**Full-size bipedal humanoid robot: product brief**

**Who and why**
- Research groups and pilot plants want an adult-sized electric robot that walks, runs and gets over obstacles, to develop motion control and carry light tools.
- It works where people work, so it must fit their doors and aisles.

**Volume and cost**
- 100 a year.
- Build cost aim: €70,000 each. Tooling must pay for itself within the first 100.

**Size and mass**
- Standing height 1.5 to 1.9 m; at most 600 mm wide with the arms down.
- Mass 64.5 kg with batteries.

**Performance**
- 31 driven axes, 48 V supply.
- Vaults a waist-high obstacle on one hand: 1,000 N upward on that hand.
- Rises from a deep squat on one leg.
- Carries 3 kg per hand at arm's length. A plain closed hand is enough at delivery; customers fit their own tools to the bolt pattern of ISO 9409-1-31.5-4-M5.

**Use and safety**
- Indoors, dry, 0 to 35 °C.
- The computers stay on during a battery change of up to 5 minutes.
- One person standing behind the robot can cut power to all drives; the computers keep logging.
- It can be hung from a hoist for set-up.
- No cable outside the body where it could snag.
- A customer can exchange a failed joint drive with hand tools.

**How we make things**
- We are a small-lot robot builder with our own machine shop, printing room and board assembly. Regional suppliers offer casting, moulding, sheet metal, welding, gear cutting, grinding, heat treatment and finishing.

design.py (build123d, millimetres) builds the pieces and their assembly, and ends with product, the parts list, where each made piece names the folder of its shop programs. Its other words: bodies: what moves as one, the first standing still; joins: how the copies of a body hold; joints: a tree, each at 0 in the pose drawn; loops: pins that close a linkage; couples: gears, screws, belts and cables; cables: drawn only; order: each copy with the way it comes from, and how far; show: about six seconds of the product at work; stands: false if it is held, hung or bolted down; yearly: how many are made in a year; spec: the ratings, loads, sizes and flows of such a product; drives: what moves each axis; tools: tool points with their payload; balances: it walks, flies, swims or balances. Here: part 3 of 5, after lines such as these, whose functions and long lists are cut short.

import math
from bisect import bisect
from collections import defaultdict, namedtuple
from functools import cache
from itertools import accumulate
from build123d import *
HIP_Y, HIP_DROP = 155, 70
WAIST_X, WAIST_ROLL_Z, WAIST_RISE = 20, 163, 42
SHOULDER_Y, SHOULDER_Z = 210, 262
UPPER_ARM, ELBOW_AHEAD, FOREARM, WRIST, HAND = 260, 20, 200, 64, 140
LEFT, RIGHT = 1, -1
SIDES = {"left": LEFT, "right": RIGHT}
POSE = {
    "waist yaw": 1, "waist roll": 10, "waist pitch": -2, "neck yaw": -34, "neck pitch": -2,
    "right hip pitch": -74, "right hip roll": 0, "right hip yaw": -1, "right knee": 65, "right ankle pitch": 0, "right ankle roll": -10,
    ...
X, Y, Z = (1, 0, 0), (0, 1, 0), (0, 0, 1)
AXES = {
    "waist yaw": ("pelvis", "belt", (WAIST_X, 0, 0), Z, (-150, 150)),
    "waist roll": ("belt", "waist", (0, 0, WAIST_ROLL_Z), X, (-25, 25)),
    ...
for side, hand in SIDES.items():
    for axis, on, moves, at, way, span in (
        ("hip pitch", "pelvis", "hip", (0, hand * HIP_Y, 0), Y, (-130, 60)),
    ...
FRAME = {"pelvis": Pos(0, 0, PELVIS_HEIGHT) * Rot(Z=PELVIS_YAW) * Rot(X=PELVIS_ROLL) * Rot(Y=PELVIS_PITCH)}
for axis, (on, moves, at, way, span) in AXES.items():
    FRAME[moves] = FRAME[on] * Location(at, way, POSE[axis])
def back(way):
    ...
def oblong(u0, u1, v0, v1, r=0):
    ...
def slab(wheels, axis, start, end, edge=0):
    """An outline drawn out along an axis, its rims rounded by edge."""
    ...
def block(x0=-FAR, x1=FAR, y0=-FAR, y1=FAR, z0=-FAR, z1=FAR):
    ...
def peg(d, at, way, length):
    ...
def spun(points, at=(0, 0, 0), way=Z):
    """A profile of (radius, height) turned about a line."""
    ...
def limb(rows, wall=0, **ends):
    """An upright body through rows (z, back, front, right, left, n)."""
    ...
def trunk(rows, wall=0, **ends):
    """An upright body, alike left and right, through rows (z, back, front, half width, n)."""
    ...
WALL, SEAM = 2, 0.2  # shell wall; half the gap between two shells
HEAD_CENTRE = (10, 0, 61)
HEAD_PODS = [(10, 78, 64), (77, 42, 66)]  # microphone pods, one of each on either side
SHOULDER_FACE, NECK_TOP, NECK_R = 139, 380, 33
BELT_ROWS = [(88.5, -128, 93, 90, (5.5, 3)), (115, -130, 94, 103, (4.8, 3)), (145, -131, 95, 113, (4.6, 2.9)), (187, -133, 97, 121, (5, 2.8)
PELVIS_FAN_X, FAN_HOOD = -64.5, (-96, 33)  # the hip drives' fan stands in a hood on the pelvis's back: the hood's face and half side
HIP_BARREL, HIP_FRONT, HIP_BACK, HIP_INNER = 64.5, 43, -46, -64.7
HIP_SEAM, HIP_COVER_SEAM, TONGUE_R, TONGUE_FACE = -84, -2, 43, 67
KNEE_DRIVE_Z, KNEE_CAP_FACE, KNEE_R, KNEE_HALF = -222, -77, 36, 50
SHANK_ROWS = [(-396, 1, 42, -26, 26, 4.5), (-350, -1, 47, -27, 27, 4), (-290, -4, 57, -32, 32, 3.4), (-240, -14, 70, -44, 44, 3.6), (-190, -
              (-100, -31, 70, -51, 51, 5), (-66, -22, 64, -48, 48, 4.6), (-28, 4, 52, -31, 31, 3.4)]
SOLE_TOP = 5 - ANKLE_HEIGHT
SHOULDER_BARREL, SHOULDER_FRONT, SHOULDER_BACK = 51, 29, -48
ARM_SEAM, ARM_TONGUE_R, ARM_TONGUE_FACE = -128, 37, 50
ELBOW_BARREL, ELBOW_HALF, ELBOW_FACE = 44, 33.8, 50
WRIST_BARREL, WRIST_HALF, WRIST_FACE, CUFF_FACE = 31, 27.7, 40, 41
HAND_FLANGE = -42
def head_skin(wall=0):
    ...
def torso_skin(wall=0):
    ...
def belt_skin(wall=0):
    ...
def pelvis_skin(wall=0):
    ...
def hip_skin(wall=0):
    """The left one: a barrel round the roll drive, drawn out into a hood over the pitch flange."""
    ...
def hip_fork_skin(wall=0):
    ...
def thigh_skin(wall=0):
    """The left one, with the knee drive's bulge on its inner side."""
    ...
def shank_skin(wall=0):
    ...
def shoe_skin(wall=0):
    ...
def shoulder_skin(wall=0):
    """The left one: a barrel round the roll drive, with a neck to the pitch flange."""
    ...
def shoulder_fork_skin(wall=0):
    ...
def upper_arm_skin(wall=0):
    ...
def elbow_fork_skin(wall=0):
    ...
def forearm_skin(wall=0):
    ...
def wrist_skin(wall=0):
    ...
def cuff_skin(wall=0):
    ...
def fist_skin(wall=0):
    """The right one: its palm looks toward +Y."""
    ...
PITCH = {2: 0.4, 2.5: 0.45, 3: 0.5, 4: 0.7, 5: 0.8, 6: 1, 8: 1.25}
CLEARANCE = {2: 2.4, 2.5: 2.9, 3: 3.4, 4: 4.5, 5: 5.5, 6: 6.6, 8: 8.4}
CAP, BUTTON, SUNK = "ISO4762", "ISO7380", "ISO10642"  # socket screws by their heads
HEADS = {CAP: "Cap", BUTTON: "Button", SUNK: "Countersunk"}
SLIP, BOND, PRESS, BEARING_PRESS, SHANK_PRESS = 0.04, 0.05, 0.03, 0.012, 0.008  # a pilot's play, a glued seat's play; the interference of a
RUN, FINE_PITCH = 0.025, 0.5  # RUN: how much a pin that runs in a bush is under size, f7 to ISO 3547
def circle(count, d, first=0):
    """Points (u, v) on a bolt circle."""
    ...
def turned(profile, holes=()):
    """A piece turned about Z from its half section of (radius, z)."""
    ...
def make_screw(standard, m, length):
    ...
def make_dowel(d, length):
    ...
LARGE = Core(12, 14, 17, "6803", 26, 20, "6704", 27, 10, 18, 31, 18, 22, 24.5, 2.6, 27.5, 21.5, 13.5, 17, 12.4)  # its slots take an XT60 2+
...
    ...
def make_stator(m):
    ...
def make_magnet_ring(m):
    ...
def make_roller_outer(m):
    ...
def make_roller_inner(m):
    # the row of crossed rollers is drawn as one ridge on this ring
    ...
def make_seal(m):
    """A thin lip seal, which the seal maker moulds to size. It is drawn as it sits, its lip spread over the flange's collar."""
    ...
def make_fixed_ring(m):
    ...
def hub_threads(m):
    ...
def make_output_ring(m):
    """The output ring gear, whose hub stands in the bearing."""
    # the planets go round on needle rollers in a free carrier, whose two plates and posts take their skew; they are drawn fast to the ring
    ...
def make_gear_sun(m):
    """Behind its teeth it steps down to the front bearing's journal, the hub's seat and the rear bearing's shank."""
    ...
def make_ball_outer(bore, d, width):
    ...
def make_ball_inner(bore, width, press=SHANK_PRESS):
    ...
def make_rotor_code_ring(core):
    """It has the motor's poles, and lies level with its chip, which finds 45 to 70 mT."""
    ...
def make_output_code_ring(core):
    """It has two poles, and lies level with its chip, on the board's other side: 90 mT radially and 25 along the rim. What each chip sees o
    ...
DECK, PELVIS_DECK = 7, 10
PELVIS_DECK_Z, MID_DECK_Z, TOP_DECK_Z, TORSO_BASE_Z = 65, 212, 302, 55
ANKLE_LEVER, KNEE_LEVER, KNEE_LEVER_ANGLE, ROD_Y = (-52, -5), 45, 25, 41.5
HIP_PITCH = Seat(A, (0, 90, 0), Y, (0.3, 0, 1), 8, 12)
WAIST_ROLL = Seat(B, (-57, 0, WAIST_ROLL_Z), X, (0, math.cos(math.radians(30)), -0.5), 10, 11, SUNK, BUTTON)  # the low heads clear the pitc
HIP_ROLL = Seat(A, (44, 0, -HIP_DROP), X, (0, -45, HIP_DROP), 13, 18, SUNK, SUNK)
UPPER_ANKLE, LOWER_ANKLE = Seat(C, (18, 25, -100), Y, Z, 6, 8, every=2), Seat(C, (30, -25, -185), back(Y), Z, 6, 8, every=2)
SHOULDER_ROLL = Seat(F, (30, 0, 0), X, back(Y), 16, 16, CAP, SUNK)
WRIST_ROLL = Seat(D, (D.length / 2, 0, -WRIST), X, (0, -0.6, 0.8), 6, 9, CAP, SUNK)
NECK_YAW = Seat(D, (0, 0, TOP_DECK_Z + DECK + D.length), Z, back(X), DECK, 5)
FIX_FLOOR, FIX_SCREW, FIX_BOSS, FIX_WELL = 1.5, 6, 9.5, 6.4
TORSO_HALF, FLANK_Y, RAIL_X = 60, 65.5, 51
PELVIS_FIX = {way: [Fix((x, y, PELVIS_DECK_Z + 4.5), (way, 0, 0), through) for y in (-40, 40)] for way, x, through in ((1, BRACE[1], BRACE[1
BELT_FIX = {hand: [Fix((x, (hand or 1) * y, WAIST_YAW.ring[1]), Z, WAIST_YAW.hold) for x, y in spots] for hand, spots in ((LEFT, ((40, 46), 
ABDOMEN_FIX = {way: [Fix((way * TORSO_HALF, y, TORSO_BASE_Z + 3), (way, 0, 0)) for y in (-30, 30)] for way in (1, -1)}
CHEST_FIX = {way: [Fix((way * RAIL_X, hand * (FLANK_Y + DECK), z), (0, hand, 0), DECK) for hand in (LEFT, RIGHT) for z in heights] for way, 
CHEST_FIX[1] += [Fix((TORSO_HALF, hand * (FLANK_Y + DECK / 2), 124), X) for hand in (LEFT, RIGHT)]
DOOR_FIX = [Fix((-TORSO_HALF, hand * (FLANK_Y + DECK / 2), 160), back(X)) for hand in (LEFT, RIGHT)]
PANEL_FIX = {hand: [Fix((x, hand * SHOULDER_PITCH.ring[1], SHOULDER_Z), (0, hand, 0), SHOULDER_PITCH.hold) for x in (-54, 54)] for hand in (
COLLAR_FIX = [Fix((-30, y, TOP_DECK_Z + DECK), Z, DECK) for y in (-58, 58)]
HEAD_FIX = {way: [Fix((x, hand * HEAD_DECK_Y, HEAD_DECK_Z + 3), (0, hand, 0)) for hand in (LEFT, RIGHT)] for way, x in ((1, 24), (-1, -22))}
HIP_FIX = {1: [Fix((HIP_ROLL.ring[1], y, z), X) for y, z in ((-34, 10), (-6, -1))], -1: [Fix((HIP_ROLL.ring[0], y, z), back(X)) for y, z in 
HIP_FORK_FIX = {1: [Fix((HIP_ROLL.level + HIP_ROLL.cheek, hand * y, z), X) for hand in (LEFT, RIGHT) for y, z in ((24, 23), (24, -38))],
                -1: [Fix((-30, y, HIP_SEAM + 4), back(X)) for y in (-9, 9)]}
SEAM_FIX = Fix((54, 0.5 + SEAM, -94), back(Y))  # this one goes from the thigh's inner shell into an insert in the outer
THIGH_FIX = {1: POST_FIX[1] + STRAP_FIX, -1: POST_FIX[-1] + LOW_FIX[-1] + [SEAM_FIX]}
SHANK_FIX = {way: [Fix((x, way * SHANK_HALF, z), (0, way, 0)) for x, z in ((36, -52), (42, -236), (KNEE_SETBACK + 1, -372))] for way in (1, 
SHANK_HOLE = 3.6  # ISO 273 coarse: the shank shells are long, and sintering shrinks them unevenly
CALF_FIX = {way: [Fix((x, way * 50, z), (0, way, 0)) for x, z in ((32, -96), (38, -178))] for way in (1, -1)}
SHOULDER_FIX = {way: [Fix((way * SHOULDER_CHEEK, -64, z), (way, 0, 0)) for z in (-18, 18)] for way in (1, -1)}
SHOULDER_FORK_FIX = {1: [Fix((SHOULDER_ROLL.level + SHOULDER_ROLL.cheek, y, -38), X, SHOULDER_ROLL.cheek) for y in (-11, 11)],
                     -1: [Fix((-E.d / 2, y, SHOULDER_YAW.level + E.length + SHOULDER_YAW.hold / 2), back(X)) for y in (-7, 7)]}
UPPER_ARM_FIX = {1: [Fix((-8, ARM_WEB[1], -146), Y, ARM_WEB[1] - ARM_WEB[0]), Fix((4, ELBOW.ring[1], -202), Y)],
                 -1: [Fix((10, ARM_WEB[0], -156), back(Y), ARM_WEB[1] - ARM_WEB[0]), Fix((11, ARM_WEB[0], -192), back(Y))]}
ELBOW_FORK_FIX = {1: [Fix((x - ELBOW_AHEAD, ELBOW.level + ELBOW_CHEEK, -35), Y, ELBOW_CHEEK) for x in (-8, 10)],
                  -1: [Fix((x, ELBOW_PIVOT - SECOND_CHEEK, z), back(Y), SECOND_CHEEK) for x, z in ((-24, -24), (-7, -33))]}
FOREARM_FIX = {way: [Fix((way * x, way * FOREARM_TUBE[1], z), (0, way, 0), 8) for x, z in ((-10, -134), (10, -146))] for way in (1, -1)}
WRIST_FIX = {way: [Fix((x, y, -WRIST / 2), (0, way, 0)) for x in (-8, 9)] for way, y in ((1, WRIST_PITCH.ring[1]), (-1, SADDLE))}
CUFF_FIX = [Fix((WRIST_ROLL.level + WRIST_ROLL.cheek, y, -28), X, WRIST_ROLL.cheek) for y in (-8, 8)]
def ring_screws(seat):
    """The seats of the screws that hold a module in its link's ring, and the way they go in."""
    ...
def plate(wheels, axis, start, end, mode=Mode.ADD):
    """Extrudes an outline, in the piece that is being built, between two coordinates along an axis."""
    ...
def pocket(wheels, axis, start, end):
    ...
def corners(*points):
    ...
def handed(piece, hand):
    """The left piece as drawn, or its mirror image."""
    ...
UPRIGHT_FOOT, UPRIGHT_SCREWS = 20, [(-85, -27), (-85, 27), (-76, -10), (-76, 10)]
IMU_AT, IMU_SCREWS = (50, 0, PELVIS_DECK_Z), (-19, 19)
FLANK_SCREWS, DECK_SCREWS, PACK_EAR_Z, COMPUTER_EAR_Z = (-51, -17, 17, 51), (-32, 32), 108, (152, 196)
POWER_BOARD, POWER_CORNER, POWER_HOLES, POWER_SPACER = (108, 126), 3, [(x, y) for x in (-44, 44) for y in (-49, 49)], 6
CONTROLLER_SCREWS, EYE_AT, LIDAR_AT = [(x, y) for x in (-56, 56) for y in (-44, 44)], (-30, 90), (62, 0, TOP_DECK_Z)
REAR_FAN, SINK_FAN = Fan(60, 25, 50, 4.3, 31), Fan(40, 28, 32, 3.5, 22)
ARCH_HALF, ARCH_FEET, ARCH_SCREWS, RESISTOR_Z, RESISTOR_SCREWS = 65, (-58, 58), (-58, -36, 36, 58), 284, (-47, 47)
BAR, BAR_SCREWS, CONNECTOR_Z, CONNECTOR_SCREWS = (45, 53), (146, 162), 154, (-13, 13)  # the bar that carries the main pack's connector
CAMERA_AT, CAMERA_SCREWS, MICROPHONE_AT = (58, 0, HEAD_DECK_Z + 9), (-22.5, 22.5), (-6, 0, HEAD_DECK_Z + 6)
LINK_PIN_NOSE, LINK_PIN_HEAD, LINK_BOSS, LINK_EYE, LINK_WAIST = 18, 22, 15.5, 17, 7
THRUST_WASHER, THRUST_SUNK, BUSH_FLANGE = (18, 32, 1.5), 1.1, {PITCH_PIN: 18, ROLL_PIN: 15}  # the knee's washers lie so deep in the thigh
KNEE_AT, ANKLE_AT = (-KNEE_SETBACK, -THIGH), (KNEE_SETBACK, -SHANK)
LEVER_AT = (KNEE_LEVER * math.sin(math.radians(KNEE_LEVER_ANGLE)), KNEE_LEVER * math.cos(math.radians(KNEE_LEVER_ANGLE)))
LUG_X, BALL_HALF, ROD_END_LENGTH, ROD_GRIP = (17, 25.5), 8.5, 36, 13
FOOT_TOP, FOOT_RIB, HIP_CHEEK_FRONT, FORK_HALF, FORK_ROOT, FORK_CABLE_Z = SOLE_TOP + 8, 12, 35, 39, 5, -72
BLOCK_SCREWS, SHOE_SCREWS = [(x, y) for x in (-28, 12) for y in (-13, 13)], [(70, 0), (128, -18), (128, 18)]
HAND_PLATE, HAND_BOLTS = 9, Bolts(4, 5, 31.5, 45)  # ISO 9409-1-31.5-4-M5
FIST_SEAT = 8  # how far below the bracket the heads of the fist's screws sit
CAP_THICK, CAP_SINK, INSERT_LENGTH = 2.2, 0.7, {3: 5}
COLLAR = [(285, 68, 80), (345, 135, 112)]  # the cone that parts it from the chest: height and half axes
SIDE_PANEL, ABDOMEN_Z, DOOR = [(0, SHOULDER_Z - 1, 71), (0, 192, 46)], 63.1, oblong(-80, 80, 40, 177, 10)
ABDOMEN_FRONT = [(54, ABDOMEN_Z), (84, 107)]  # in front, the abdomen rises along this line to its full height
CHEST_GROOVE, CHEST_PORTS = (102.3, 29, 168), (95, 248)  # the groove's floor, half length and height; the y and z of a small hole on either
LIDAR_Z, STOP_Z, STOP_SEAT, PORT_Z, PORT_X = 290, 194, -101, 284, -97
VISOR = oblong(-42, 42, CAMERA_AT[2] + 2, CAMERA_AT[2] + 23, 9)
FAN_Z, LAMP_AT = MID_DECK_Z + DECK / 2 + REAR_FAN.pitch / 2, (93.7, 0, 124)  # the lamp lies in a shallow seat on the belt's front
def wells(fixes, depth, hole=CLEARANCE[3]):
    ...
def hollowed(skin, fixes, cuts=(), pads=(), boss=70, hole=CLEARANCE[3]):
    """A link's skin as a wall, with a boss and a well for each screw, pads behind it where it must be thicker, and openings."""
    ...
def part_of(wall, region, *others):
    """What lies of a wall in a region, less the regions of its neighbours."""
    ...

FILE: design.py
def half(axis, way, at=0.5, fixes=()):
    """All that lies to one side of a seam, and the screw bosses that reach across it."""
    side = block(**{"xyz"[axis.index(1)] + "10"[way > 0]: at + way * SEAM})
    return side.fuse(*(peg(FIX_BOSS + 0.2, Vector(f.at) - Vector(f.out), f.out, 60) for f in fixes)) if fixes else side


def every(fixes):
    return [f for some in fixes.values() for f in some]


def cap_seat(d, at, way):
    return peg(d + 0.6, Vector(at) - Vector(way) * CAP_SINK, way, 8)


def make_cap(d):
    """A round cover that is bonded into a shallow seat."""
    with BuildPart() as cap:
        Cylinder(d / 2, CAP_THICK, align=(Align.CENTER, Align.CENTER, Align.MIN))
        chamfer(cap.edges().group_by(Axis.Z)[-1], 1.2)
    return cap.part


@cache
def head_wall():
    lean = math.tan(math.radians(AXES["neck pitch"][4][1]))
    neck = slab([(0, 0, NECK_R + 3), (-70 * lean - 42, -70, 0), (70 * lean + 47, -70, 0)], Y, -NECK_R - 4.5, NECK_R + 4.5) & block(z1=1)
    pods = [(x, hand * y, z) for x, y, z in HEAD_PODS for hand in (LEFT, RIGHT)]
    ways = [(Vector(pod) - Vector(HEAD_CENTRE)).normalized() for pod in pods]
    bumps = [spun([(0, -0.5), (11, -0.5), (10, 2.5), (7, 6), (0, 6)], Vector(HEAD_CENTRE) + way * 81.5, way) for way in ways]
    ports = [peg(2.5, Vector(HEAD_CENTRE) + way * 74, way, 20) for way in ways]
    return hollowed(lambda wall=0: head_skin(wall) if wall else head_skin().fuse(*bumps), every(HEAD_FIX), [neck, ports])


def visor_region(grow):
    return slab([(u, v, r + grow) for u, v, r in VISOR], X, 50, 120)


def make_head_shell(way):
    return part_of(head_wall(), half(X, way, -6), *[visor_region(BOND)] * (way > 0))


def make_visor():
    return part_of(head_wall(), visor_region(0))


def fan_duct(grow):
    """From the rear fan's mouth out to the vent."""
    x, r = -TORSO_HALF - REAR_FAN.thick - 0.4, REAR_FAN.side / 2 - 1.5
    rings = ((x + (not grow), r, r), (x - 3.5, r, r), (x - 11, 43, r), (-120 - (not grow), 43, r))
    return Solid.make_loft([Wire.make_ellipse(a + grow + 0.1, b + grow, Plane((u, 0, FAN_Z), Y, X)) for u, a, b in rings], ruled=True)


@cache
def torso_wall():
    x, y = EYE_AT
    vents = [slab([(v, FAN_Z - h, 1.7), (v, FAN_Z + h, 1.7)], X, -120, -96.5) for v in range(-36, 37, 6) for h in [round(26 * math.sqrt(1 - (v / 42) ** 2))]]  # the air's way in
    vents += [slab([(u, 194 - h, 1.9), (u, 194, 1.9)], Y, hand * 108, hand * 130) for hand in (LEFT, RIGHT) for u in range(-30, 31, 6) for h in [round(math.sqrt(38 ** 2 - u ** 2))]]  # and out under the arms
    floor, reach, high = CHEST_GROOVE
    vents += [slab([(-reach, high, 2.5), (reach, high, 2.5)], X, floor, 120), *(peg(3, (90, hand * CHEST_PORTS[0], CHEST_PORTS[1]), X, 30) for hand in (LEFT, RIGHT))]
    cuts = [peg(F.nose_d + 1.4, (0, -150, SHOULDER_Z), Y, 300), peg(13.6, (60, 0, LIDAR_Z), X, 60), vents,
            slab(corners((-100, -70), (70, -70), (70, -3), (12, -3), (12, 30), (-22, 30), (-45, 45), (-100, 45)), Y, -110, 110),
            [slab(oblong(x - 19, x + 19, hand * y - 10.5, hand * y + 10.5, 9), Z, TOP_DECK_Z, 350) for hand in (LEFT, RIGHT)],
            spun([(0, -12), (11.2, -12), (11.2, 0), (16, 0), (16, 10), (0, 10)], (STOP_SEAT, 0, STOP_Z), back(X)),
            slab(oblong(-43, 43, PORT_Z - 7, PORT_Z + 7, 6), X, -120, -70), slab(oblong(-46.3, 46.3, PORT_Z - 9.3, PORT_Z + 9.3, 8), X, -120, PORT_X + 2)]
    pads = [peg(36, (STOP_SEAT + 3, 0, STOP_Z), back(X), 12), slab(oblong(-49, 49, PORT_Z - 12, PORT_Z + 12, 10), X, -120, PORT_X + 5), fan_duct(WALL) - fan_duct(0)]
    pads.append(block(floor - WALL, 120, -reach - 5, reach + 5, high - 4.5, high + 4.5))
    pads += [block(-58, 64, *sorted((hand * 102, hand * 112)), TOP_DECK_Z + DECK + 4) for hand in (LEFT, RIGHT)]  # under the straps over the shoulders
    return hollowed(torso_skin, [*every(CHEST_FIX), *every(PANEL_FIX), *every(ABDOMEN_FIX), *DOOR_FIX, *COLLAR_FIX], cuts, pads)


def collar_region(grow):
    cone = Solid.make_loft([Wire.make_ellipse(a + 1.4 * grow, b + grow, Plane.XY.offset(z)) for z, a, b in COLLAR], ruled=True)
    return cone.fuse(peg(100, (0, 0, 340), Z, 60))


def panel_region(hand, grow):
    return slab([(u, v, r + grow) for u, v, r in SIDE_PANEL], Y, hand * (104 - grow), hand * 170, 16 + grow)


def door_region(grow):
    return slab([(u, v, r + grow) for u, v, r in DOOR], X, -130, -58)

def abdomen_region(grow):
    (x0, z0), (x1, z1) = ((x - grow / 2, z + grow) for x, z in ABDOMEN_FRONT)
    return slab(corners((-150, -100), (150, -100), (150, z1), (x1, z1), (x0, z0), (-150, z0)), Y, -150, 150)


def make_torso_shell(way):
    """The chest, or the back."""
    return part_of(torso_wall(), half(X, way) - abdomen_region(SEAM), collar_region(SEAM), panel_region(LEFT, SEAM), panel_region(RIGHT, SEAM), *[door_region(SEAM)] * (way < 0))


def make_collar():
    return part_of(torso_wall(), collar_region(-SEAM))


def make_side_panel(hand):
    return part_of(torso_wall(), panel_region(hand, -SEAM))


def make_battery_door():
    return part_of(torso_wall(), door_region(-SEAM) & block(z0=ABDOMEN_Z + SEAM))


def make_abdomen(way):
    return part_of(torso_wall(), half(X, way) & abdomen_region(-SEAM))


@cache
def belt_wall():
    top = BELT_ROWS[-1]
    mouth = trunk([(top[0] + z, top[1] + 8, top[2] - 9, top[3] - 10, top[4]) for z in (-20, 5)])
    floor = [peg(B.d + 1.5, (0, 0, 80), Z, 30), block(WAIST_ROLL.ring[0] - UPRIGHT_FOOT - 0.7, WAIST_ROLL.ring[1] + 0.7, -35.5, 35.5, 80, 100)]
    vents = [peg(4, (x, -150, z), Y, 300) for x, z in ((14, 128), (30, 128), (14, 144), (30, 144))]
    lamp = [slab([(LAMP_AT[1] + y, LAMP_AT[2], 2.7) for y in (-3.5, 3.5)], X, LAMP_AT[0], 110), peg(3, (LAMP_AT[0] - 10, *LAMP_AT[1:]), X, 20)]  # its seat, and the hole for its lead
    return hollowed(belt_skin, every(BELT_FIX), [mouth, *floor, vents, lamp], boss=4)


def belt_front_region(grow):
    return slab([(55 - grow, -70 - grow, 0), (120, -82 - grow, 0), (120, 82 + grow, 0), (55 - grow, 70 + grow, 0)], Z, 80, 200)


def make_belt_side(hand):
    return part_of(belt_wall(), half(Y, hand), belt_front_region(SEAM))


def make_belt_front():
    return part_of(belt_wall(), belt_front_region(-SEAM))


PELVIS_FAN_SPOTS = [(PELVIS_FAN_X - REAR_FAN.thick, y * REAR_FAN.pitch / 2, z * REAR_FAN.pitch / 2) for y in (1, -1) for z in (1, -1)]


def grille(r, z, start, end):
    """Upright slots that fill a circle, through a wall that looks along X."""
    return [slab([(y, z - h, 1.9), (y, z + h, 1.9)], X, start, end) for y in range(-(r // 6) * 6, r, 6) for h in [round(math.sqrt(r ** 2 - y ** 2)) - 2]]


@cache
def pelvis_wall():
    """The fan draws air in at the back, and drives it round and between the hip pitch drives and out underneath"""
    seat, half = PELVIS_FAN_X - REAR_FAN.thick, FAN_HOOD[1] - 1
    vents = [slab([(x, y, 1.9) for x in (15, 45)], Z, -90, -60) for y in range(-42, 43, 6)] + grille(28, 0, FAN_HOOD[0] - 1, seat + 1)
    cuts = [peg(A.nose_d + 1.4, (0, -100, 0), Y, 200), peg(B.nose_d + 5, (WAIST_X, 0, PELVIS_DECK_Z), Z, 20), vents, [peg(4, at, back(X), INSERT_LENGTH[3] + 0.5) for at in PELVIS_FAN_SPOTS]]
    return hollowed(pelvis_skin, every(PELVIS_FIX), cuts, [block(FAN_HOOD[0], seat, -half, half, -half, half)])


def make_pelvis_shell(way):
    return part_of(pelvis_wall(), half(X, way, 8))


@cache
def hip_wall():
    y0, x1 = HIP_PITCH.level - HIP_Y, HIP_CHEEK_FRONT + 0.6
    cuts = [peg(A.nose_d + 1.4, (30, 0, -HIP_DROP), X, 20), slab([(0, 0, 32.6), (2, -46, 16.6), *corners((22, -88), (x1, -88), (x1, 21))], Y, y0 - 5, y0 + 5.5),
            block(HIP_COVER_SEAM, x1, y0 - 5, y0 + 5.5, -88, -46)]
    vents = grille(40, -HIP_DROP, HIP_BACK - 1, HIP_BACK + WALL + 1)  # behind the roll drive
    return hollowed(hip_skin, every(HIP_FIX), [*cuts, vents], boss=80)


def make_hip_cover(way, hand):
    return handed(part_of(hip_wall(), half(X, way, HIP_COVER_SEAM, HIP_FIX[way])), hand)


@cache
def hip_fork_wall():
    behind = HIP_ROLL.level + 0.1
    return hollowed(hip_fork_skin, every(HIP_FORK_FIX), [peg(2 * HIP_BARREL + 3, (behind, 0, 0), back(X), 120), block(x1=behind - 0.5, z0=-47)])


def make_hip_fork_shell(way):
    return part_of(hip_fork_wall(), half(X, way, 2))


KNEE_CAP, KNEE_DRIVE_CAP, CAP_EAR, KNEE_SLOT = 50, 120, 67, (-34.5, 39.3)
EAR_SPOTS = [(0, KNEE_CAP_FACE + CAP_SINK, KNEE_DRIVE_Z + way * CAP_EAR) for way in (1, -1)]
THIGH_VENTS = [(hand * (8 + 5.5 * row), -140 + 6 * k - 3 * (count - 1)) for hand in (LEFT, RIGHT) for row, count in enumerate((7, 6, 5, 3, 2)) for k in range(count)]


def cap_ears(centre, grow=0):
    return [(0, centre + v, r + grow) for v, r in ((0, 25), (CAP_EAR, 5.5), (0, 25), (-CAP_EAR, 5.5))]


def make_knee_drive_cap():
    with BuildPart() as cap:
        add(make_cap(KNEE_DRIVE_CAP))
        plate(cap_ears(0), Z, 0, CAP_THICK)
        with GridLocations(0, 2 * CAP_EAR, 1, 2):
            Cylinder(CLEARANCE[3] / 2, 3 * CAP_THICK, mode=Mode.SUBTRACT)
    return cap.part


@cache
def thigh_wall():
    kx, kz = KNEE_AT
    slot = slab(corners((-120, -480), (120, -480), (120, -321), (-30, -321), (-30, -276), (-120, -276)), Y, *KNEE_SLOT)
    calf = [slab([(-126, -314, 87), (-62, -262, 8)], Y, -90, 0), slab([(-100, -285, 69.5), (-72, -328, 32)], Y, 0, 90)]  # room for calf and rod when the knee is shut
    seats = [cap_seat(KNEE_CAP, (kx, way * KNEE_HALF, kz), (0, way, 0)) for way in (1, -1)] + [cap_seat(KNEE_DRIVE_CAP, (0, KNEE_CAP_FACE, KNEE_DRIVE_Z), back(Y))]
    ears = [slab(cap_ears(KNEE_DRIVE_Z, 0.3), Y, KNEE_CAP_FACE - 5, KNEE_CAP_FACE + CAP_SINK), [peg(4, Vector(at) - Vector(Y), Y, 8) for at in EAR_SPOTS]]
    vents = [peg(3.2, (45, y, z), X, 40) for y, z in THIGH_VENTS]
    pads = [*(peg(9, at, Y, INSERT_LENGTH[3] + 0.3) for at in EAR_SPOTS), peg(FIX_BOSS, SEAM_FIX.at, Y, 60)]
    return hollowed(thigh_skin, every(THIGH_FIX), [slot, *calf, seats, *ears, vents, peg(4, SEAM_FIX.at, Y, INSERT_LENGTH[3] + 1)], pads)


def make_thigh_shell(way, hand):
    """way: 1 the outer half, -1 the inner one."""
    region = half(Y, way) if way > 0 else half(Y, way).fuse(peg(FIX_BOSS + 0.2, SEAM_FIX.at, SEAM_FIX.out, 2))
    return handed(part_of(thigh_wall(), region), hand)


CALF_STRIP = 23
CALF_COVER = [(26, -106, 28), (33, -168, 28)]
CALF_FACE, KNEE_PAD = 57, [(-14, -30, 12), (-20, -62, 12), (0, -86, 14), (20, -62, 12), (14, -30, 12)]


@cache
def shank_wall():
    """The left one: its outer side is open behind the upper crank, its inner side behind the lower."""
    outer = [(-13, -56, 16), (-60, -48, 0), (-60, -300, 0), (-8, -300, 0), (-10, -215, 12)]
    inner = [(-2, -148, 16), (-60, -140, 0), (-60, -300, 0), (2, -300, 0), (4, -228, 13.5)]
    cuts = [slab(outer, Y, CALF_STRIP, 70), slab(inner, Y, -CALF_STRIP, -70), slab([(0, 0, KNEE_R + 5), (-80, -110, 0), (-100, 0, 0)], Y, -70, 70)]
    spine = slab(corners((-60, -150), (-22, -150), (-17.5, -190), (-8.5, -240), (2, -300), (-60, -300)), Y, 3 - CALF_STRIP, CALF_STRIP - 3)
    cuts.append([spun([(0, -7), (2, -7), (2, 0), (5, 0), (5, 5), (0, 5)], f.at, f.out) for f in every(CALF_FIX)])  # for the calf covers' bosses and inserts
    return hollowed(shank_skin, every(SHANK_FIX), cuts, [spine, *(peg(13, f.at, back(f.out), INSERT_LENGTH[3]) for f in every(CALF_FIX))], hole=SHANK_HOLE)


def make_shank_shell(way, hand):
    """way: 1 the outer half, -1 the inner one. Behind each crank the seam steps aside, so that the halves pass it."""
    def behind(side, grow):
        low, high = (-146, 0) if side > 0 else (-235, -148)
        return block(-60, 2 + grow, *sorted((-side, side * (CALF_STRIP + 3))), low - grow, high + grow)

    return handed(part_of(shank_wall(), half(Y, way).fuse(behind(-way, -SEAM)), behind(way, SEAM)), hand)


def make_calf_cover(way):
    """It lies over the ankle drive and the hub of its crank, and is screwed to the shell."""
    with BuildPart() as cover:
        add(slab(CALF_COVER, Y, way * 30, way * CALF_FACE, 5) & block(**{"y0" if way > 0 else "y1": way * 46}))
        add(slab([(x, z, r - WALL) for x, z, r in CALF_COVER], Y, way * 30, way * (CALF_FACE - WALL), 3), mode=Mode.SUBTRACT)
        add(shank_skin(), mode=Mode.SUBTRACT, clean=False)
        add([peg(FIX_BOSS, f.at, f.out, 6) for f in CALF_FIX[way]], clean=False)
        add(wells(CALF_FIX[way], 10), mode=Mode.SUBTRACT, clean=False)
    return cover.part


def make_knee_pad():
    with BuildPart() as pad:
        add(limb([(z, rear, front + 7, right - 2, left + 2, n) for z, rear, front, right, left, n in SHANK_ROWS[-3:]] + [(-8, 20, 52, -28, 28, 3)]), clean=False)
        add(slab(KNEE_PAD, X, 46, 100), mode=Mode.INTERSECT, clean=False)
        add(slab([(*LEVER_AT, LINK_BOSS + 0.3), (*UPPER_ANKLE.face[::2], C.d / 2 + 4.3)], Y, -30, 30), mode=Mode.SUBTRACT, clean=False)  # clear of the frame's lever
        add(shank_skin(), mode=Mode.SUBTRACT, clean=False)
    return pad.part


def make_shoe():
    bosses = [peg(10, (x, y, FOOT_TOP), Z, 60) for x, y in SHOE_SCREWS]
    with BuildPart() as shoe:
        add(shoe_skin(), clean=False)
        add(shoe_skin(WALL).cut(*bosses), mode=Mode.SUBTRACT, clean=False)
        add(block(z1=SOLE_TOP + SEAM), mode=Mode.SUBTRACT, clean=False)
        add(slab(oblong(ANKLE_LEVER[0] - 11, 30, -23, 23, 5), Z, FOOT_TOP, 30), mode=Mode.SUBTRACT, clean=False)
        add([peg(4, (x, y, FOOT_TOP - 1), Z, 9) for x, y in SHOE_SCREWS], mode=Mode.SUBTRACT, clean=False)
    return shoe.part


@cache
def shoulder_wall():
    return hollowed(shoulder_skin, every(SHOULDER_FIX), [peg(F.nose_d + 1.4, (20, 0, 0), X, 20)])


def make_shoulder_cover(way):
    return part_of(shoulder_wall(), half(X, way, -6))


SHOULDER_CAP, ELBOW_CAP, WRIST_CAP, KNOB_AT = 58, 56, 44, (0, 32, -134)
FOREARM_VENTS = [(y, z) for y in (-6, 7) for z in (-104, -116)] + [(y, -55) for y in (-16, 16)]
WRIST_VENTS, SHOULDER_VENTS = [(y, -158) for y in (-16, 16)], [(-8, z) for z in (-73, -87, -101)]


@cache
def shoulder_fork_wall():
    behind = SHOULDER_ROLL.level + 0.1
    cuts = [peg(2 * SHOULDER_BARREL + 2.4, (behind, 0, 0), back(X), 100), block(x1=behind - 0.5, z0=-42), cap_seat(SHOULDER_CAP, (ARM_TONGUE_FACE, 0, 0), X)]
    cuts.append([peg(2.5, (x, -50, z), Y, 100) for x, z in SHOULDER_VENTS])
    return hollowed(shoulder_fork_skin, every(SHOULDER_FORK_FIX), cuts)


def make_shoulder_fork_shell(way):
    return part_of(shoulder_fork_wall(), half(X, way, 2))


@cache
def upper_arm_wall():
    return hollowed(upper_arm_skin, every(UPPER_ARM_FIX))


def make_upper_arm_shell(way):
    return part_of(upper_arm_wall(), half(Y, way, fixes=UPPER_ARM_FIX[way]))


@cache
def elbow_fork_wall():
    barrel = slab([(0, 0, ELBOW_BARREL + 1.2), (90, -60, 0), (90, 60, 0), (-60, 60, 0), (-60, 0, 0)], Y, -ELBOW_HALF - 0.6, ELBOW_HALF + 0.6)
    seats = [cap_seat(ELBOW_CAP, (0, way * ELBOW_FACE, 0), (0, way, 0)) for way in (1, -1)]
    return hollowed(elbow_fork_skin, every(ELBOW_FORK_FIX), [barrel, seats, [peg(2.5, (0, y, z), X, 20) for y, z in FOREARM_VENTS]])


def make_elbow_fork_shell(way):
    return part_of(elbow_fork_wall(), half(Y, way))


@cache
def forearm_wall():
    barrel = slab([(0, -FOREARM, WRIST_BARREL + 1.2), *corners((-60, -FOREARM + 26), (-60, -FOREARM - 60), (60, -FOREARM - 60), (60, -FOREARM + 26))], Y, -WRIST_HALF - 0.7, WRIST_HALF + 0.7)
    seats = [cap_seat(d, (x, way * y, z), (0, way, 0)) for d, (x, y, z) in ((WRIST_CAP, (0, WRIST_FACE, -FOREARM)), (10, KNOB_AT)) for way in (1, -1)]
    pads = [peg(14, (0, way * (KNOB_AT[1] - 3), KNOB_AT[2]), (0, way, 0), 6) for way in (1, -1)]
    return hollowed(forearm_skin, every(FOREARM_FIX), [barrel, seats, [peg(2.5, (0, y, z), X, 40) for y, z in WRIST_VENTS]], pads)


def make_knob():
    return turned([(0, 0), (5, 0), (5, 2.5), (2.5, 3.5), (2.5, 6), (5, 8), (5.5, 11), (4, 14.5), (0, 16)])


def make_forearm_shell(way):
    return part_of(forearm_wall(), half(Y, way, fixes=FOREARM_FIX[way]))


@cache
def wrist_wall():
    return hollowed(wrist_skin, every(WRIST_FIX), [peg(D.nose_d + 1.4, (WRIST_ROLL.ring[1], 0, -WRIST), X, 10)])


def make_wrist_shell(way):
    return part_of(wrist_wall(), half(Y, way))


def make_cuff():
    return hollowed(cuff_skin, CUFF_FIX, [cap_seat(WRIST_CAP, (CUFF_FACE, 0, 0), X)])


FINGER_GAPS = (-20, 0, 20)


def make_fist(hand):
    """Four closed fingers and a thumb, in one piece. The screws go up through holes in the knuckles, to their seats under the bracket."""
    spots = bolt_points(HAND_BOLTS)
    with BuildPart() as fist:
        add(fist_skin(), clean=False)
        add(fist_skin(WALL + 3), mode=Mode.SUBTRACT, clean=False)
        for x in FINGER_GAPS:
            add(slab(oblong(-50, 50, -150, -108), X, x - 1, x + 1) - slab(oblong(-31.5, 28, -HAND + 2, -60, 15), X, x - 2, x + 2), mode=Mode.SUBTRACT, clean=False)
        add([peg(CLEARANCE[HAND_BOLTS.m], (u, v, HAND_FLANGE + 1), back(Z), 12) for u, v in spots] + [peg(9.5, (u, v, HAND_FLANGE - FIST_SEAT), back(Z), HAND) for u, v in spots] + [peg(14, (0, 0, HAND_FLANGE + 1), back(Z), 20)], mode=Mode.SUBTRACT, clean=False)
    return handed(fist.part, -hand)


# ---------------------------------------------------------------- bought units, drawn by their outsides
PACK_HALF, EAR = 64, 3
MAIN_PACK, RESERVE_PACK = (-106, 33, 110), (33.5, 68.5, 76)  # back, front, height
# The main pack holds 39 cells 21700, 13 in series: 25 lie in its rear half and 14 stand in its front half, under the socket, switch and fuse; its board stands beside them.
# The reserve holds 9 cells 18650 in series, standing in two staggered rows under its board.
COMPUTER, CONTROLLER = (TORSO_HALF, 90, 142, 229), (-52, 52, 50, 36)
PACK_SOCKET, PACK_GAP = (9.5, 13, 5), 0.5  # the main pack's socket, at its front: depth, half width and half height; the gap to its connector
POLE_Y, POLE_D, POLE_REACH, POLE_X = {"pack plus": 6, "pack minus": -6}, 6, 8, 38  # the connector's two power pins, how far they stand out, and where their leads come down
SINK = (COMPUTER[0] + SINK_FAN.side / 2, SINK_FAN.thick - PACK_HALF, COMPUTER[3] + SINK_FAN.side / 2)  # the middle of the mouth of the computer's fin tunnel
SINK_SCREWS = [(SINK[0] + u * SINK_FAN.pitch / 2, SINK[2] + v * SINK_FAN.pitch / 2) for u in (1, -1) for v in (1, -1)]
STOP_PANEL, STOP_TRAVEL = 3, 5
EAR_Y = FLANK_Y + DECK / 2


def with_ears(solid, wheels, axis, start, end, holes, d):
    """A unit's case with the flat lugs that its screws go through."""
    with BuildPart() as unit:
        add(solid)
        plate(wheels, axis, start, end)
        for u, v in holes:
            pocket([(u, v, d / 2)], axis, start, end)
    return unit.part


def make_pack(sizes, way):
    """It slides in on the torso's base, the main pack onto its connector; its two lugs lie on the flanks' edges."""
    (x0, x1, height), z0, face, (deep, wide, high) = sizes, TORSO_BASE_Z + 8, way * TORSO_HALF, PACK_SOCKET
    case = slab(oblong(-PACK_HALF, PACK_HALF, z0, z0 + height, 5), X, x0, x1, 2)
    if sizes is MAIN_PACK:
        case -= slab(oblong(-wide - 0.3, wide + 0.3, CONNECTOR_Z - high - 0.3, CONNECTOR_Z + high + 0.3, 2), X, x1 - deep, x1 + 1)
        case -= [peg(POLE_D, (x1 - deep - POLE_REACH, y, CONNECTOR_Z), X, POLE_REACH) for y in POLE_Y.values()]
    return with_ears(case, oblong(-75, 75, PACK_EAR_Z - 7, PACK_EAR_Z + 7, 3), X, face, face + way * EAR,
                     [(-EAR_Y, PACK_EAR_Z), (EAR_Y, PACK_EAR_Z)], CLEARANCE[4])


def make_pack_connector():
    """Its nose floats, and finds the pack's socket by its chamfer."""
    (deep, wide, high), face, contact = PACK_SOCKET, MAIN_PACK[1] + PACK_GAP, make_pack_contact()
    with BuildPart() as connector:
        plate(oblong(-wide, wide, CONNECTOR_Z - high, CONNECTOR_Z + high, 2), X, face - deep, face)
        chamfer(connector.edges().group_by(Axis.X)[0], 1.5)
        plate(oblong(-18, 18, CONNECTOR_Z - 8, CONNECTOR_Z + 8, 2), X, face, BAR[0])
        for y in CONNECTOR_SCREWS:
            pocket([(y, CONNECTOR_Z, 1.5)], X, BAR[0] - 8, BAR[0])
        with Locations(*((0, y, 0) for y in POLE_Y.values())):
            add(contact, mode=Mode.SUBTRACT)
    return connector.part


def make_pack_contact():
    """A power pin, with the barrel that its lead is crimped in."""
    tip = MAIN_PACK[1] + PACK_GAP - PACK_SOCKET[0] - POLE_REACH
    with BuildPart() as contact:
        plate([(0, CONNECTOR_Z, POLE_D / 2)], X, tip, POLE_X)
        chamfer(contact.edges().group_by(Axis.X)[0], 1)
        plate([(POLE_X, 0, POLE_D / 2 + 1)], Z, CONNECTOR_Z - 4, CONNECTOR_Z + 8)
    return contact.part


def make_resistor():
    x = -DECK / 2
    return with_ears(slab(oblong(-40, 40, RESISTOR_Z - 9, RESISTOR_Z + 9), X, x - 12, x), oblong(-52, 52, RESISTOR_Z - 9, RESISTOR_Z + 9, 2), X, x - EAR, x, [(y, RESISTOR_Z) for y in RESISTOR_SCREWS], CLEARANCE[3])


def make_lamp():
    return slab([(0, y, 2.5) for y in (-3.5, 3.5)], Z, 0, 4)


def make_tie_mount():
    with BuildPart() as mount:
        plate(oblong(-5, 5, -5, 5, 1), Z, 0, 5)
        pocket(oblong(-2, 2, 1.5, 3.2), Y, -5, 5)
    return mount.part


def make_computer():
    """Heat pipes lead to the fin tunnel on its top, which its own fan blows through."""
    (x0, x1, z0, z1), (x, mouth, z), half = COMPUTER, SINK, SINK_FAN.side / 2
    with BuildPart() as case:
        plate(oblong(-PACK_HALF, PACK_HALF, z0, z1, 4), X, x0, x1)
        plate(oblong(x - half, x + half, z - half, z + half), Y, mouth, PACK_HALF - 4)
        for u in range(-18, 19, 2):
            high = half - (1.5 if abs(u) < 13 else 7)
            pocket(oblong(x + u - 0.7, x + u + 0.7, z - high, z + high), Y, mouth, PACK_HALF)
        for spot in SINK_SCREWS:
            pocket([(*spot, 1.5)], Y, mouth, mouth + 8)
    return with_ears(case.part, oblong(-74, 74, COMPUTER_EAR_Z[0] - 6, COMPUTER_EAR_Z[1] + 6, 3), X, x0, x0 + EAR, [(y, z) for y in (-EAR_Y, EAR_Y) for z in COMPUTER_EAR_Z], CLEARANCE[3])


def make_controller():
    (x0, x1, half, height), z0 = CONTROLLER, MID_DECK_Z + DECK
    with BuildPart() as case:
        plate(oblong(x0, x1, -half, half, 4), Z, z0, z0 + height)
        for y in range(-40, 41, 8):  # cooling fins, along the fan's draught
            pocket(oblong(x0 - 1, x1 + 1, y - 2.5, y + 2.5), Z, z0 + height - 9, z0 + height)
    return with_ears(case.part, oblong(-59.5, 59.5, -48, 48, 3), Z, z0, z0 + EAR, CONTROLLER_SCREWS, CLEARANCE[3])


def make_lidar():
    x, _, z = LIDAR_AT
    case = slab(oblong(x - 24, x + 17, -19, 19, 4), Z, z - 24, z).fuse(peg(13, (x, 0, LIDAR_Z), X, 35))
    return with_ears(case, oblong(x - 6, x + 6, -29, 29, 3), Z, z - EAR, z, [(x, -24), (x, 24)], CLEARANCE[3])


def make_imu():
    x, _, z = IMU_AT
    return with_ears(slab(oblong(x - 8, x + 6, -14, 14, 2), Z, z - 12, z), oblong(x - 5, x + 5, -24, 24, 3), Z, z - EAR, z, [(x, y) for y in IMU_SCREWS], CLEARANCE[3])


def make_camera():
    x, _, z = CAMERA_AT
    with BuildPart() as camera:
        plate(oblong(-45, 45, z, z + 25, 10), X, x - 12, x + 13)
        for y, d in ((-32, 8), (-12, 11), (18, 8), (32, 8)):  # imagers and projector
            pocket([(y, z + 12.5, d / 2)], X, x + 12, x + 13)
        for y in CAMERA_SCREWS:
            pocket([(x, y, 1.5)], Z, z, z + 6)
    return camera.part


def make_microphones():
    x, _, z = MICROPHONE_AT
    return with_ears(slab([(x, 0, 12)], Z, z, z + 12), [(x, 0, 24)], Z, z, z + EAR, [(x - 16, 0), (x + 16, 0)], CLEARANCE[3])


def make_port_strip():
    with BuildPart() as strip:
        plate(oblong(-46, 46, PORT_Z - 9, PORT_Z + 9, 8), X, PORT_X, PORT_X + 2)
        plate(oblong(-42.8, 42.8, PORT_Z - 6.8, PORT_Z + 6.8, 6), X, PORT_X + 2, PORT_X + 20)
        for y, wide, high in ((-30, 12, 10), (-13, 13, 5.5), (4, 9, 3.2), (18, 9, 3.2), (32, 8, 8)):  # Ethernet, USB A, twice USB C, charger
            pocket(oblong(y - wide / 2, y + wide / 2, PORT_Z - high / 2, PORT_Z + high / 2, 1.2), X, PORT_X, PORT_X + 10)
        plate([(41, PORT_Z, 2.5)], X, PORT_X - 1, PORT_X)  # the power key
    return strip.part


def make_fan_frame(fan):
    """It blows toward -Z."""
    r, hub = fan.side / 2, fan.hub / 2
    with BuildPart() as frame:
        plate(oblong(-r, r, -r, r, 4), Z, 0, fan.thick)
        pocket([(0, 0, r - 1.5)], Z, 0, fan.thick)
        plate([(0, 0, hub)], Z, 0, 3)
        with Locations((0, 0, 1.5)):
            with PolarLocations((r + hub - 1.5) / 2, 3, 30):
                Box(r - hub, 3.8, 3)
        with GridLocations(fan.pitch, fan.pitch, 2, 2):
            Cylinder(fan.hole / 2, 2 * fan.thick, mode=Mode.SUBTRACT)
    return frame.part


def make_fan_rotor(fan):
    root, tip = fan.hub / 2 - 2, fan.side / 2 - 3
    with BuildPart() as rotor:
        plate([(0, 0, fan.hub / 2)], Z, 3.4, fan.thick - 0.5)
        with Locations((0, 0, fan.thick / 2 + 1.5)):
            with PolarLocations((root + tip) / 2, 7):
                Box(tip - root, 18, 1, rotation=(55, 0, 0))
    return rotor.part


def make_stop_body():
    return turned([(0, -13), (11, -13), (11, 0), (14.75, 0), (14.75, 10), (13.75, 11), (9.15, 11), (9.15, 5), (0, 5)])


def make_stop_head():
    return turned([(0, 10), (9, 10), (9, 20), (14, 20), (15, 21), (15, 30), (13.5, 35), (10, 38), (5, 39), (0, 39)])


def make_stop_contacts():
    return slab(oblong(-14.75, 14.75, -14.75, 14.75, 2), Z, -19, -13).fuse(slab(oblong(-19, 19, -10, 10), Z, -47, -19))


def make_eye_bolt():
    with BuildPart() as bolt:
        add(spun([(0, -13), (3.2, -13), (4, -12.2), (4, 0), (10, 0), (10, 2.7), (2.2, 6), (0, 6)]))
        with Locations(Location((0, 0, 18), (90, 0, 0))):
            Torus(14, 4)
    return bolt.part


def make_cable_bush(length):
    """It lines a hole in a link where a cable comes out of it and turns"""
    inner, r, c = SMALL.pilot / 2 - 1, SMALL.pilot / 2 + 0.045, 0.5
    return turned([(inner, -c), (inner + c, 0), (r, 0), (r, c - length), (r - 0.2, -length), (inner + c, -length), (inner, c - length)])


def make_bush(bore, length, play=0.03):
    """As it sits, pressed into an H7 seat (ISO 3547)."""
    inner, r, c = (bore + play) / 2, bore / 2 + 1 + PRESS / 2, 0.3
    return turned([(inner, c), (inner + c, 0), (r - 0.2, 0), (r, 0.6), (r, length - 0.6), (r - 0.2, length), (inner + c, length), (inner, length - c)])


def make_flanged_bush(bore, length):
    """Its flange, which takes the thrust, lies on z = 0."""
    inner, r, rim, end = bore / 2 + 0.015, bore / 2 + 1 + PRESS / 2, BUSH_FLANGE[bore] / 2, 1 - length
    return turned([(inner, end + 0.3), (inner + 0.3, end), (r - 0.2, end), (r, end + 0.6), (r, 0), (rim, 0), (rim, 1), (inner + 0.6, 1), (inner, 0.4)])


def make_thin_nut():
    with BuildPart() as nut:
        with BuildSketch():
            RegularPolygon(6.5, 6, major_radius=False)
            Circle(4, mode=Mode.SUBTRACT)
        extrude(amount=4)
        add(spun([(0, 0), (6.5, 0), (7.6, 0.8), (7.6, 3.2), (6.5, 4), (0, 4)]), mode=Mode.INTERSECT)
    return nut.part


def make_rod_end():
    """Its eye is round Z, its shank along X."""
    with BuildPart() as end:
        Cylinder(12.5, 8)
        add(spun([(0, 10), (3.9, 10), (6.25, 16), (6.25, ROD_END_LENGTH), (4, ROD_END_LENGTH), (4, ROD_END_LENGTH - 16), (0, ROD_END_LENGTH - 16)], way=X))
        Sphere(9.55, rotation=(0, 0, 180), mode=Mode.SUBTRACT)
    return end.part


def make_rod_ball():
    with BuildPart() as ball:
        Sphere(9.5)
        Cylinder(10, 2 * BALL_HALF, mode=Mode.INTERSECT)
        Cylinder(5.25, 2 * BALL_HALF)
        Cylinder(4.02, 3 * BALL_HALF, mode=Mode.SUBTRACT)
    return ball.part


def make_power_board():
    """Its parts look down, toward the packs."""
    with BuildPart() as board:
        with BuildSketch():
            RectangleRounded(*POWER_BOARD, POWER_CORNER)
            with Locations(*POWER_HOLES):
                Circle(1.6, mode=Mode.SUBTRACT)
        extrude(amount=BOARD)
    return board.part

# ---------------------------------------------------------------- putting it together
PIECES, MAKERS, PLACES, BODIES = {}, {}, defaultdict(list), defaultdict(list, pelvis=[])
JOINS, JOINTS, COUPLES, DRIVES, LOOPS, ORDER, CABLES = [], [], [], [], [], [], []
WHITE, BLACK, DARK, SLATE, GREY = "#e9e9ec paint", "#101114 paint", "#262c3c paint", "#4a5070 paint", "#a4a6b8 paint"
ANODISED, NATURAL = "black anodised", "aluminium"
ALLOY, HARD_ALLOY, STEEL = "aluminium 6061-T6", "aluminium 7075-T6", "alloy steel 42CrMo4"  # the steel is bought quenched and tempered


def made(name, material, finish, maker, *sizes, folder=None, **more):
    PIECES[name] = {"folder": folder or name.lower().replace(" ", "_"), "material": material, "finish": finish, **more}
    MAKERS[name] = maker, sizes


def bought(name, what, maker, *sizes, **more):
    PIECES[name] = {"bought": what, **more}
    MAKERS[name] = maker, sizes


def copies(name):
    maker, sizes = MAKERS[name]
    shape = maker(*sizes)
    return [shape.moved(at) for at in PLACES[name]]


def point(at, xyz=(0, 0, 0)):
    return [round(v, 3) for v in (at * Pos(xyz)).position]


def heading(at, way):
    return [round(v, 6) for v in (at * Pos(Vector(way).normalized())).position - at.position]


def place(name, link, at=Pos(), on=None):
    """A copy of a piece on a link, or on a body that the link carries. Gives the copy's name."""
    PLACES[name].append(FRAME[link] * at)
    BODIES[on or link].append(copy := f"{name}-{len(PLACES[name])}")
    return copy


def put(what, link=None, way=None, travel=60, at=Pos()):
    """A step of the assembly: what comes in, and from which side of the link."""
    step = {"put": what if isinstance(what, list) else [what]}
    return {**step, "from": heading(FRAME[link] * at, way), "travel": travel} if way else step


def group(name, *steps):
    ORDER.append({"group": name, "steps": list(steps)})
    return "@" + name


def screws(link, seats, way, m, length, standard=CAP, at=Pos(), on=None, travel=0):
    """The step that drives screws, their heads on seats, along way. Those in metal threads go in with medium thread locker."""
    name = f"{HEADS[standard]} screw M{m:g}x{length:g}"
    bought(name, f"{standard} M{m:g}x{length:g}", make_screw, standard, m, length)
    return put([place(name, link, at * facing(seat, back(way)), on) for seat in seats], link, back(way), travel or length + 2, at)


def dowel(link, at, d, length, on=None):
    """A copy of a hardened dowel pin, which stands along Z of at."""
    bought(name := f"Dowel {d}x{length}", f"ISO8734 {d}x{length}", make_dowel, d, length)
    return place(name, link, at, on)


def join(how, *chain):
    JOINS.extend([a, b, how] for a, b in zip(chain, chain[1:]))


def thread(d, start, end, male=False, pitch=0):
    return {"male": male, "d": d, "pitch": pitch or PITCH[d], "from": start, "to": end}


def nose_size(m):
    """Modules with the same output bearing share it, its clamp ring and its seal."""
    return next(other.name for other in MODULES if other.roller == m.roller)

for core, size in ((LARGE, "Large"), (SMALL, "Small")):
    made(f"{size} driver board", "FR4", "green plastic", make_driver_board, core)
    bought(f"{size} rotor bearing outer", f"BEARING {core.bearing}", make_ball_outer, core.sun, core.bearing_d, ROTOR_BEARING)
    bought(f"{size} rotor bearing inner", f"BEARING {core.bearing}", make_ball_inner, core.sun, ROTOR_BEARING)
    front, steel = f"thin section bearing {core.journal} x {core.front_d} x {FRONT_BEARING}, radial, shielded ({core.front})", {"material": "bearing steel", "finish": "ground steel"}
    bought(f"{size} front bearing outer", front, make_ball_outer, core.journal, core.front_d, FRONT_BEARING, grams=core.front_d / 8, **steel)
    bought(f"{size} front bearing inner", front, make_ball_inner, core.journal, FRONT_BEARING, grams=core.journal / 10, **steel)
    bought(f"{size} rotor key", f"parallel key DIN6885 A {KEY_SIDE} x {KEY_SIDE} x {core.key}, steel C45", make_key, core, material="steel C45", finish="bright steel", grams=round(0.03 * core.key, 1))
    magnet = {"material": "sintered neodymium N38SH", "finish": "nickel"}
    bought(f"{size} rotor encoder ring", f"encoder magnet ring {core.sun} x {core.code_d}, 20 poles, 1.25 T", make_rotor_code_ring, core, grams=2.9, **magnet)
    bought(f"{size} output encoder ring", f"encoder magnet ring {core.tube} x {core.board_hole + 2}, diametral, 1.25 T", make_output_code_ring, core, grams=core.tube / 10, **magnet)
TAIL_CLAMPS = {TRUNK: "Leg tail clamp", BRANCH: "Tail clamp"}
for size, name in TAIL_CLAMPS.items():
    made(name, "PA12", "black plastic", make_tail_clamp, size)
made("Neck tail clamp", "PA12", "black plastic", make_tail_clamp, BRANCH, USB)
bought("Clamp screw", "countersunk thread-forming screw for plastics 2 x 6", make_screw, SUNK, 2, 6, material="steel", finish="blackened steel", grams=0.15,
       threads=[thread(2, (0, 0, -1.3), (0, 0, -6), True, -0.9)])
for m in MODULES:
    motor = f"frameless torque motor {m.motor.d} x {m.motor.stack}, bore {m.motor.bore}, {m.motor.rated} N m, peak {m.motor.peak} N m, 48 V, wound for {m.motor.rpm} rpm"
    roller = f"crossed roller bearing {m.roller.bore} x {m.roller.d} x {m.roller.width}, {m.roller.static} kN"
    t = m.teeth
    gearbox = (f"two-ring planetary gearbox set {m.gear_d}, hollow, {t.ratio} to 1, case-hardened, module {t.module}, 25 degrees, faces {m.face:.1f}: "
               f"sun {t.sun} with its keyed shank ground to k5, {t.count} planets {t.planet}/{t.step} in a two-plate carrier, fixed ring {t.fixed}, output ring {t.output} teeth")
    made(f"Housing {m.name}", HARD_ALLOY, ANODISED, make_housing, m, threads=[thread(m.thread_d, (0, 0, -PROUD), (0, 0, clamp_thread(m)[2]), pitch=FINE_PITCH)])
    made(f"Output flange {m.name}", HARD_ALLOY, NATURAL, make_flange, m)
    made(f"Cable tube {m.name}", "stainless steel 304", "ground steel", make_cable_tube, m)
    made(f"Rotor hub {m.name}", HARD_ALLOY, NATURAL, make_rotor_hub, m)
    made(f"End cap {m.name}", HARD_ALLOY, ANODISED, make_end_cap, m)
    made(f"Lid {m.name}", "aluminium 5052-H32", ANODISED, make_lid, m)
    bought(f"Stator {m.name}", motor, make_stator, m, material="laminated silicon steel and copper", finish="copper", grams=m.motor.stator_g)
    bought(f"Magnet ring {m.name}", motor, make_magnet_ring, m, material="steel ring with neodymium magnets", finish="nickel", grams=m.motor.rotor_g)
    bought(f"Ring gear {m.name}", gearbox, make_fixed_ring, m, material="alloy steel", finish="blackened steel", grams=m.gear_g[0])
    bought(f"Output ring gear {m.name}", gearbox, make_output_ring, m, material="alloy steel", finish="steel", grams=m.gear_g[1], threads=[thread(m.output.m, *ends) for ends in hub_threads(m)])
    bought(f"Sun shaft {m.name}", gearbox, make_gear_sun, m, material="alloy steel", finish="ground steel", grams=m.gear_g[2])
    if m.pivot:
        made(f"Pivot lid {m.name}", HARD_ALLOY, ANODISED, make_pivot_lid, m)
        bought(f"Pivot bearing outer {m.name}", f"BEARING {m.pivot.bearing}", make_ball_outer, *m.pivot[1:])
        bought(f"Pivot bearing inner {m.name}", f"BEARING {m.pivot.bearing}", make_ball_inner, m.pivot.bore, m.pivot.width, 0)
    if nose_size(m) == m.name:
        made(f"Clamp ring {m.name}", HARD_ALLOY, NATURAL, make_clamp_ring, m, threads=[thread(m.thread_d, (0, 0, -PROUD), (0, 0, m.lip_z), True, FINE_PITCH)])
        bought(f"Output bearing outer {m.name}", roller, make_roller_outer, m, material="bearing steel", finish="ground steel", grams=m.roller.outer_g)
        bought(f"Output bearing inner {m.name}", roller, make_roller_inner, m, material="bearing steel", finish="ground steel", grams=m.roller.inner_g)
        bought(f"Grease seal {m.name}", f"shaft seal {m.collar_d} x {m.seal_d}", make_seal, m, material="rubber NBR", finish="black rubber", grams=m.collar_d / 25)


Mount = namedtuple("Mount", "seat link output spin")
MOUNTS = {}


def hinge(name, on, moves, at, way, **more):
    JOINTS.append({"name": name, "type": "hinge", "on": on, "moves": moves, "at": point(at), "axis": heading(at, way), **more})


def longest(room):
    return max(length for length in (6, 8, 10, 12, 14, 16, 20, 22, 25, 30, 35, 40, 45) if length <= room)


TAILS = dict.fromkeys(("waist pitch", "waist roll", "neck yaw"), BRANCH)  # the drives that pass the chain on through their shaft, and the cores of their tails
for side in SIDES:
    TAILS |= {f"{side} hip {axis}": TRUNK for axis in ("pitch", "roll", "yaw")}
    TAILS |= {f"{side} {axis}": BRANCH for axis in ("ankle pitch", "shoulder pitch", "shoulder roll", "shoulder yaw", "elbow", "forearm twist", "wrist pitch")}


def module(axis, seat, link, crank=None, spin=0, lid_on=True, forked=False):
    """Builds the drive of an axis aside. Its housing is on link; it turns the axis's other link, or a crank that stands at spin."""
    m, at, rotor, size = seat.m, seat.at, f"{axis} rotor", "Large" if seat.m.core is LARGE else "Small"
    if crank:
        output, turn, FRAME[crank] = crank, 1, FRAME[link] * seat.out * Rot(Z=spin)
        hinge(crank, link, crank, FRAME[crank], Z)
    else:
        on, moves, _, way, _ = AXES[axis]
        output, turn = (moves, 1) if link == on else (on, -1)
        turn *= round(Vector(way).dot(Vector(seat.way)))
        spin = turn * POSE[axis]
    MOUNTS[axis] = Mount(seat, link, output, spin)

    def part(name, on=None, z=0, shared=False):
        return place(f"{size} {name}" if shared else own if (own := f"{name} {m.name}") in PIECES else f"{name} {nose_size(m)}", link, (seat.out * Rot(Z=spin) if on == output else at) * Pos(0, 0, z), on)

    def step(what, way):
        return put(what, link, way, m.length + 10, at)

    housing, clamp, seal, outer, case, stator, cap = map(part, ("Housing", "Clamp ring", "Grease seal", "Output bearing outer", "Ring gear", "Stator", "End cap"))
    inner, wheel, flange, tube = (part(name, output) for name in ("Output bearing inner", "Output ring gear", "Output flange", "Cable tube"))
    sun, hub, magnets = (part(name, rotor) for name in ("Sun shaft", "Rotor hub", "Magnet ring"))
    ball_outer = part("rotor bearing outer", None, m.bearing_z - ROTOR_BEARING, True)
    ball_inner = part("rotor bearing inner", rotor, m.bearing_z - ROTOR_BEARING, True)
    front_outer, front_inner = part("front bearing outer", None, m.front_z, True), part("front bearing inner", rotor, m.front_z, True)
    key = place(f"{size} rotor key", link, at * keyway_floor(m).location, rotor)
    fast_ring, slow_ring = part("rotor encoder ring", rotor, m.board_z, True), part("output encoder ring", output, m.tube_end, True)
    board = place(f"{size} driver board", link, at * Pos(0, 0, m.board_z) * Rot(X=180))
    pins = {dowel(link, at * facing(mouth, way), m.pins.d, m.pins.length): way for mouth, way in (inward(m.pin_r, a, m.pin_z) for a in m.pin_angles)}
    dowels = [dowel(link, seat.out * Rot(Z=spin) * Pos(u, v, DOWEL_PROUD - m.dowel_length), m.dowels.m, m.dowel_length, output) for u, v in bolt_points(m.dowels)]
    for chain in ((seal, clamp), (housing, outer), (inner, flange, tube), (sun, hub), (ball_inner, sun, front_inner), (ball_outer, cap), (front_outer, case),
                  *((pin, housing) for pin in pins), *((pin, flange) for pin in dowels)):
        join("press", *chain)
    for chain in ((stator, housing, case), (tube, slow_ring), (hub, magnets), (sun, fast_ring), *((pin, wheel) for pin in dowels)):
        join("glue", *chain)
    join("solder", stator, board)
    rear = back(Z)
    ring, front = group(f"{axis} clamp ring", put(clamp), step(seal, rear)), group(f"{axis} flange", put(flange), step(tube, rear), step(dowels, Z))
    lid, outside = part("Pivot lid" if forked else "Lid", z=-m.length), m.lid_z - (PIVOT_LID if forked else LID)
    if axis in TAILS:  # the lid is threaded onto the tail with its clamp slack, and the clamp is drawn up when the lid is home
        lid = group(f"{axis} lid", put(lid), step(place("Neck tail clamp" if seat is NECK_YAW else TAIL_CLAMPS[TAILS[axis]], link, at * Pos(-m.core.clamp_r, 0, m.lid_z)), Z),
                    step([place("Clamp screw", link, at * facing((u, v, outside), rear)) for u, v in clamp_screws(m)], rear))
    keyed = {"put": [key], "path": [[round(v * far, 3) for v in heading(FRAME[link] * at, way)] for way, far in ((X, KEY_SIDE), (rear, m.length))]}
    # While the stator goes on, the front bearing and the cable tube inside the sun keep the magnets off its bore.
    steps = [put(housing), step([outer, inner], Z), step(ring, Z), step([case, wheel, sun], rear), *(put(pin, link, back(way), m.pins.length + 2, at) for pin, way in pins.items()),
             step(front, Z), step([front_outer, front_inner], rear), keyed, step(hub, rear), step(magnets, rear), step([ball_outer, ball_inner], rear), step(stator, rear), step(cap, rear),
             *(screws(link, [mouth], way, 3, m.radial_length, SUNK, at) for mouth, way in (inward(m.r - RADIAL_SINK, a, m.radial_z) for a in m.radial)),
             step(fast_ring, rear), step(board, rear), step(slow_ring, rear),
             screws(link, [(*circle(1, 2 * m.core.lead_r, a)[0], m.board_z - BOARD) for a in BOARD_SCREW_ANGLES], Z, 2, 6, at=at), step(lid, rear)]
    if lid_on:
        head = SUNK if forked else BUTTON if m.rear.m > 2 else CAP
        steps.append(screws(link, [(u, v, outside) for u, v in bolt_points(m.rear)], Z, m.rear.m, longest(m.lid_z - outside + REAR_GRIP), head, at))
    else:  # the link's screws clamp the lid, and two dowels set the module on the link
        holder, face = (cap, m.lid_z) if m.ring else (housing, m.end_z)
        length = round(face + DOWEL_PROUD + m.length + BACK_DOWEL_PROUD)
        feet = [dowel(link, at * Pos(u, v, -m.length - BACK_DOWEL_PROUD), m.back_dowels.m, length) for u, v in bolt_points(m.back_dowels)]
        join("press", feet[0], holder, feet[1])
        steps.append(step(feet, rear))
    hinge(rotor, link, rotor, FRAME[link] * at * Pos(0, 0, m.bearing_z), Z)
    COUPLES.append({"follows": rotor, "drive": crank or axis, "ratio": turn * m.teeth.ratio, "between": [sun, wheel], "unit": True})
    gain = m.teeth.ratio * m.teeth.efficiency
    DRIVES.append({"joint": axis, "by": [stator, magnets], "rated": math.floor(m.motor.rated * gain), "peak": min(math.floor(m.motor.peak * gain), m.peak), "speed": round(6 * m.motor.rpm / m.teeth.ratio)})
    return group(f"{axis} drive", *steps)


def by_shoulder(axis, seat, link, **more):
    """The steps that put a drive through its ring, nose first or, if it has a head, lid first, and screw it fast."""
    m, (spots, way) = seat.m, ring_screws(seat)
    return [put(module(axis, seat, link, **more), link, way, m.length + 40), screws(link, spots, way, m.ring.m, longest(seat.hold + m.grip), seat.hold_screw)]


def by_back(axis, seat, link):
    """The steps that stand a drive on its lid, and screw it fast through the link."""
    m = seat.m
    reach = REAR_GRIP if m.ring else CAP_DEPTH - SPIGOT + m.grip
    return [put(module(axis, seat, link, lid_on=False), link, seat.way, 80),
            screws(link, seat.points(m.rear, -m.length - seat.hold), seat.way, m.rear.m, longest(seat.hold + LID + reach), seat.hold_screw)]
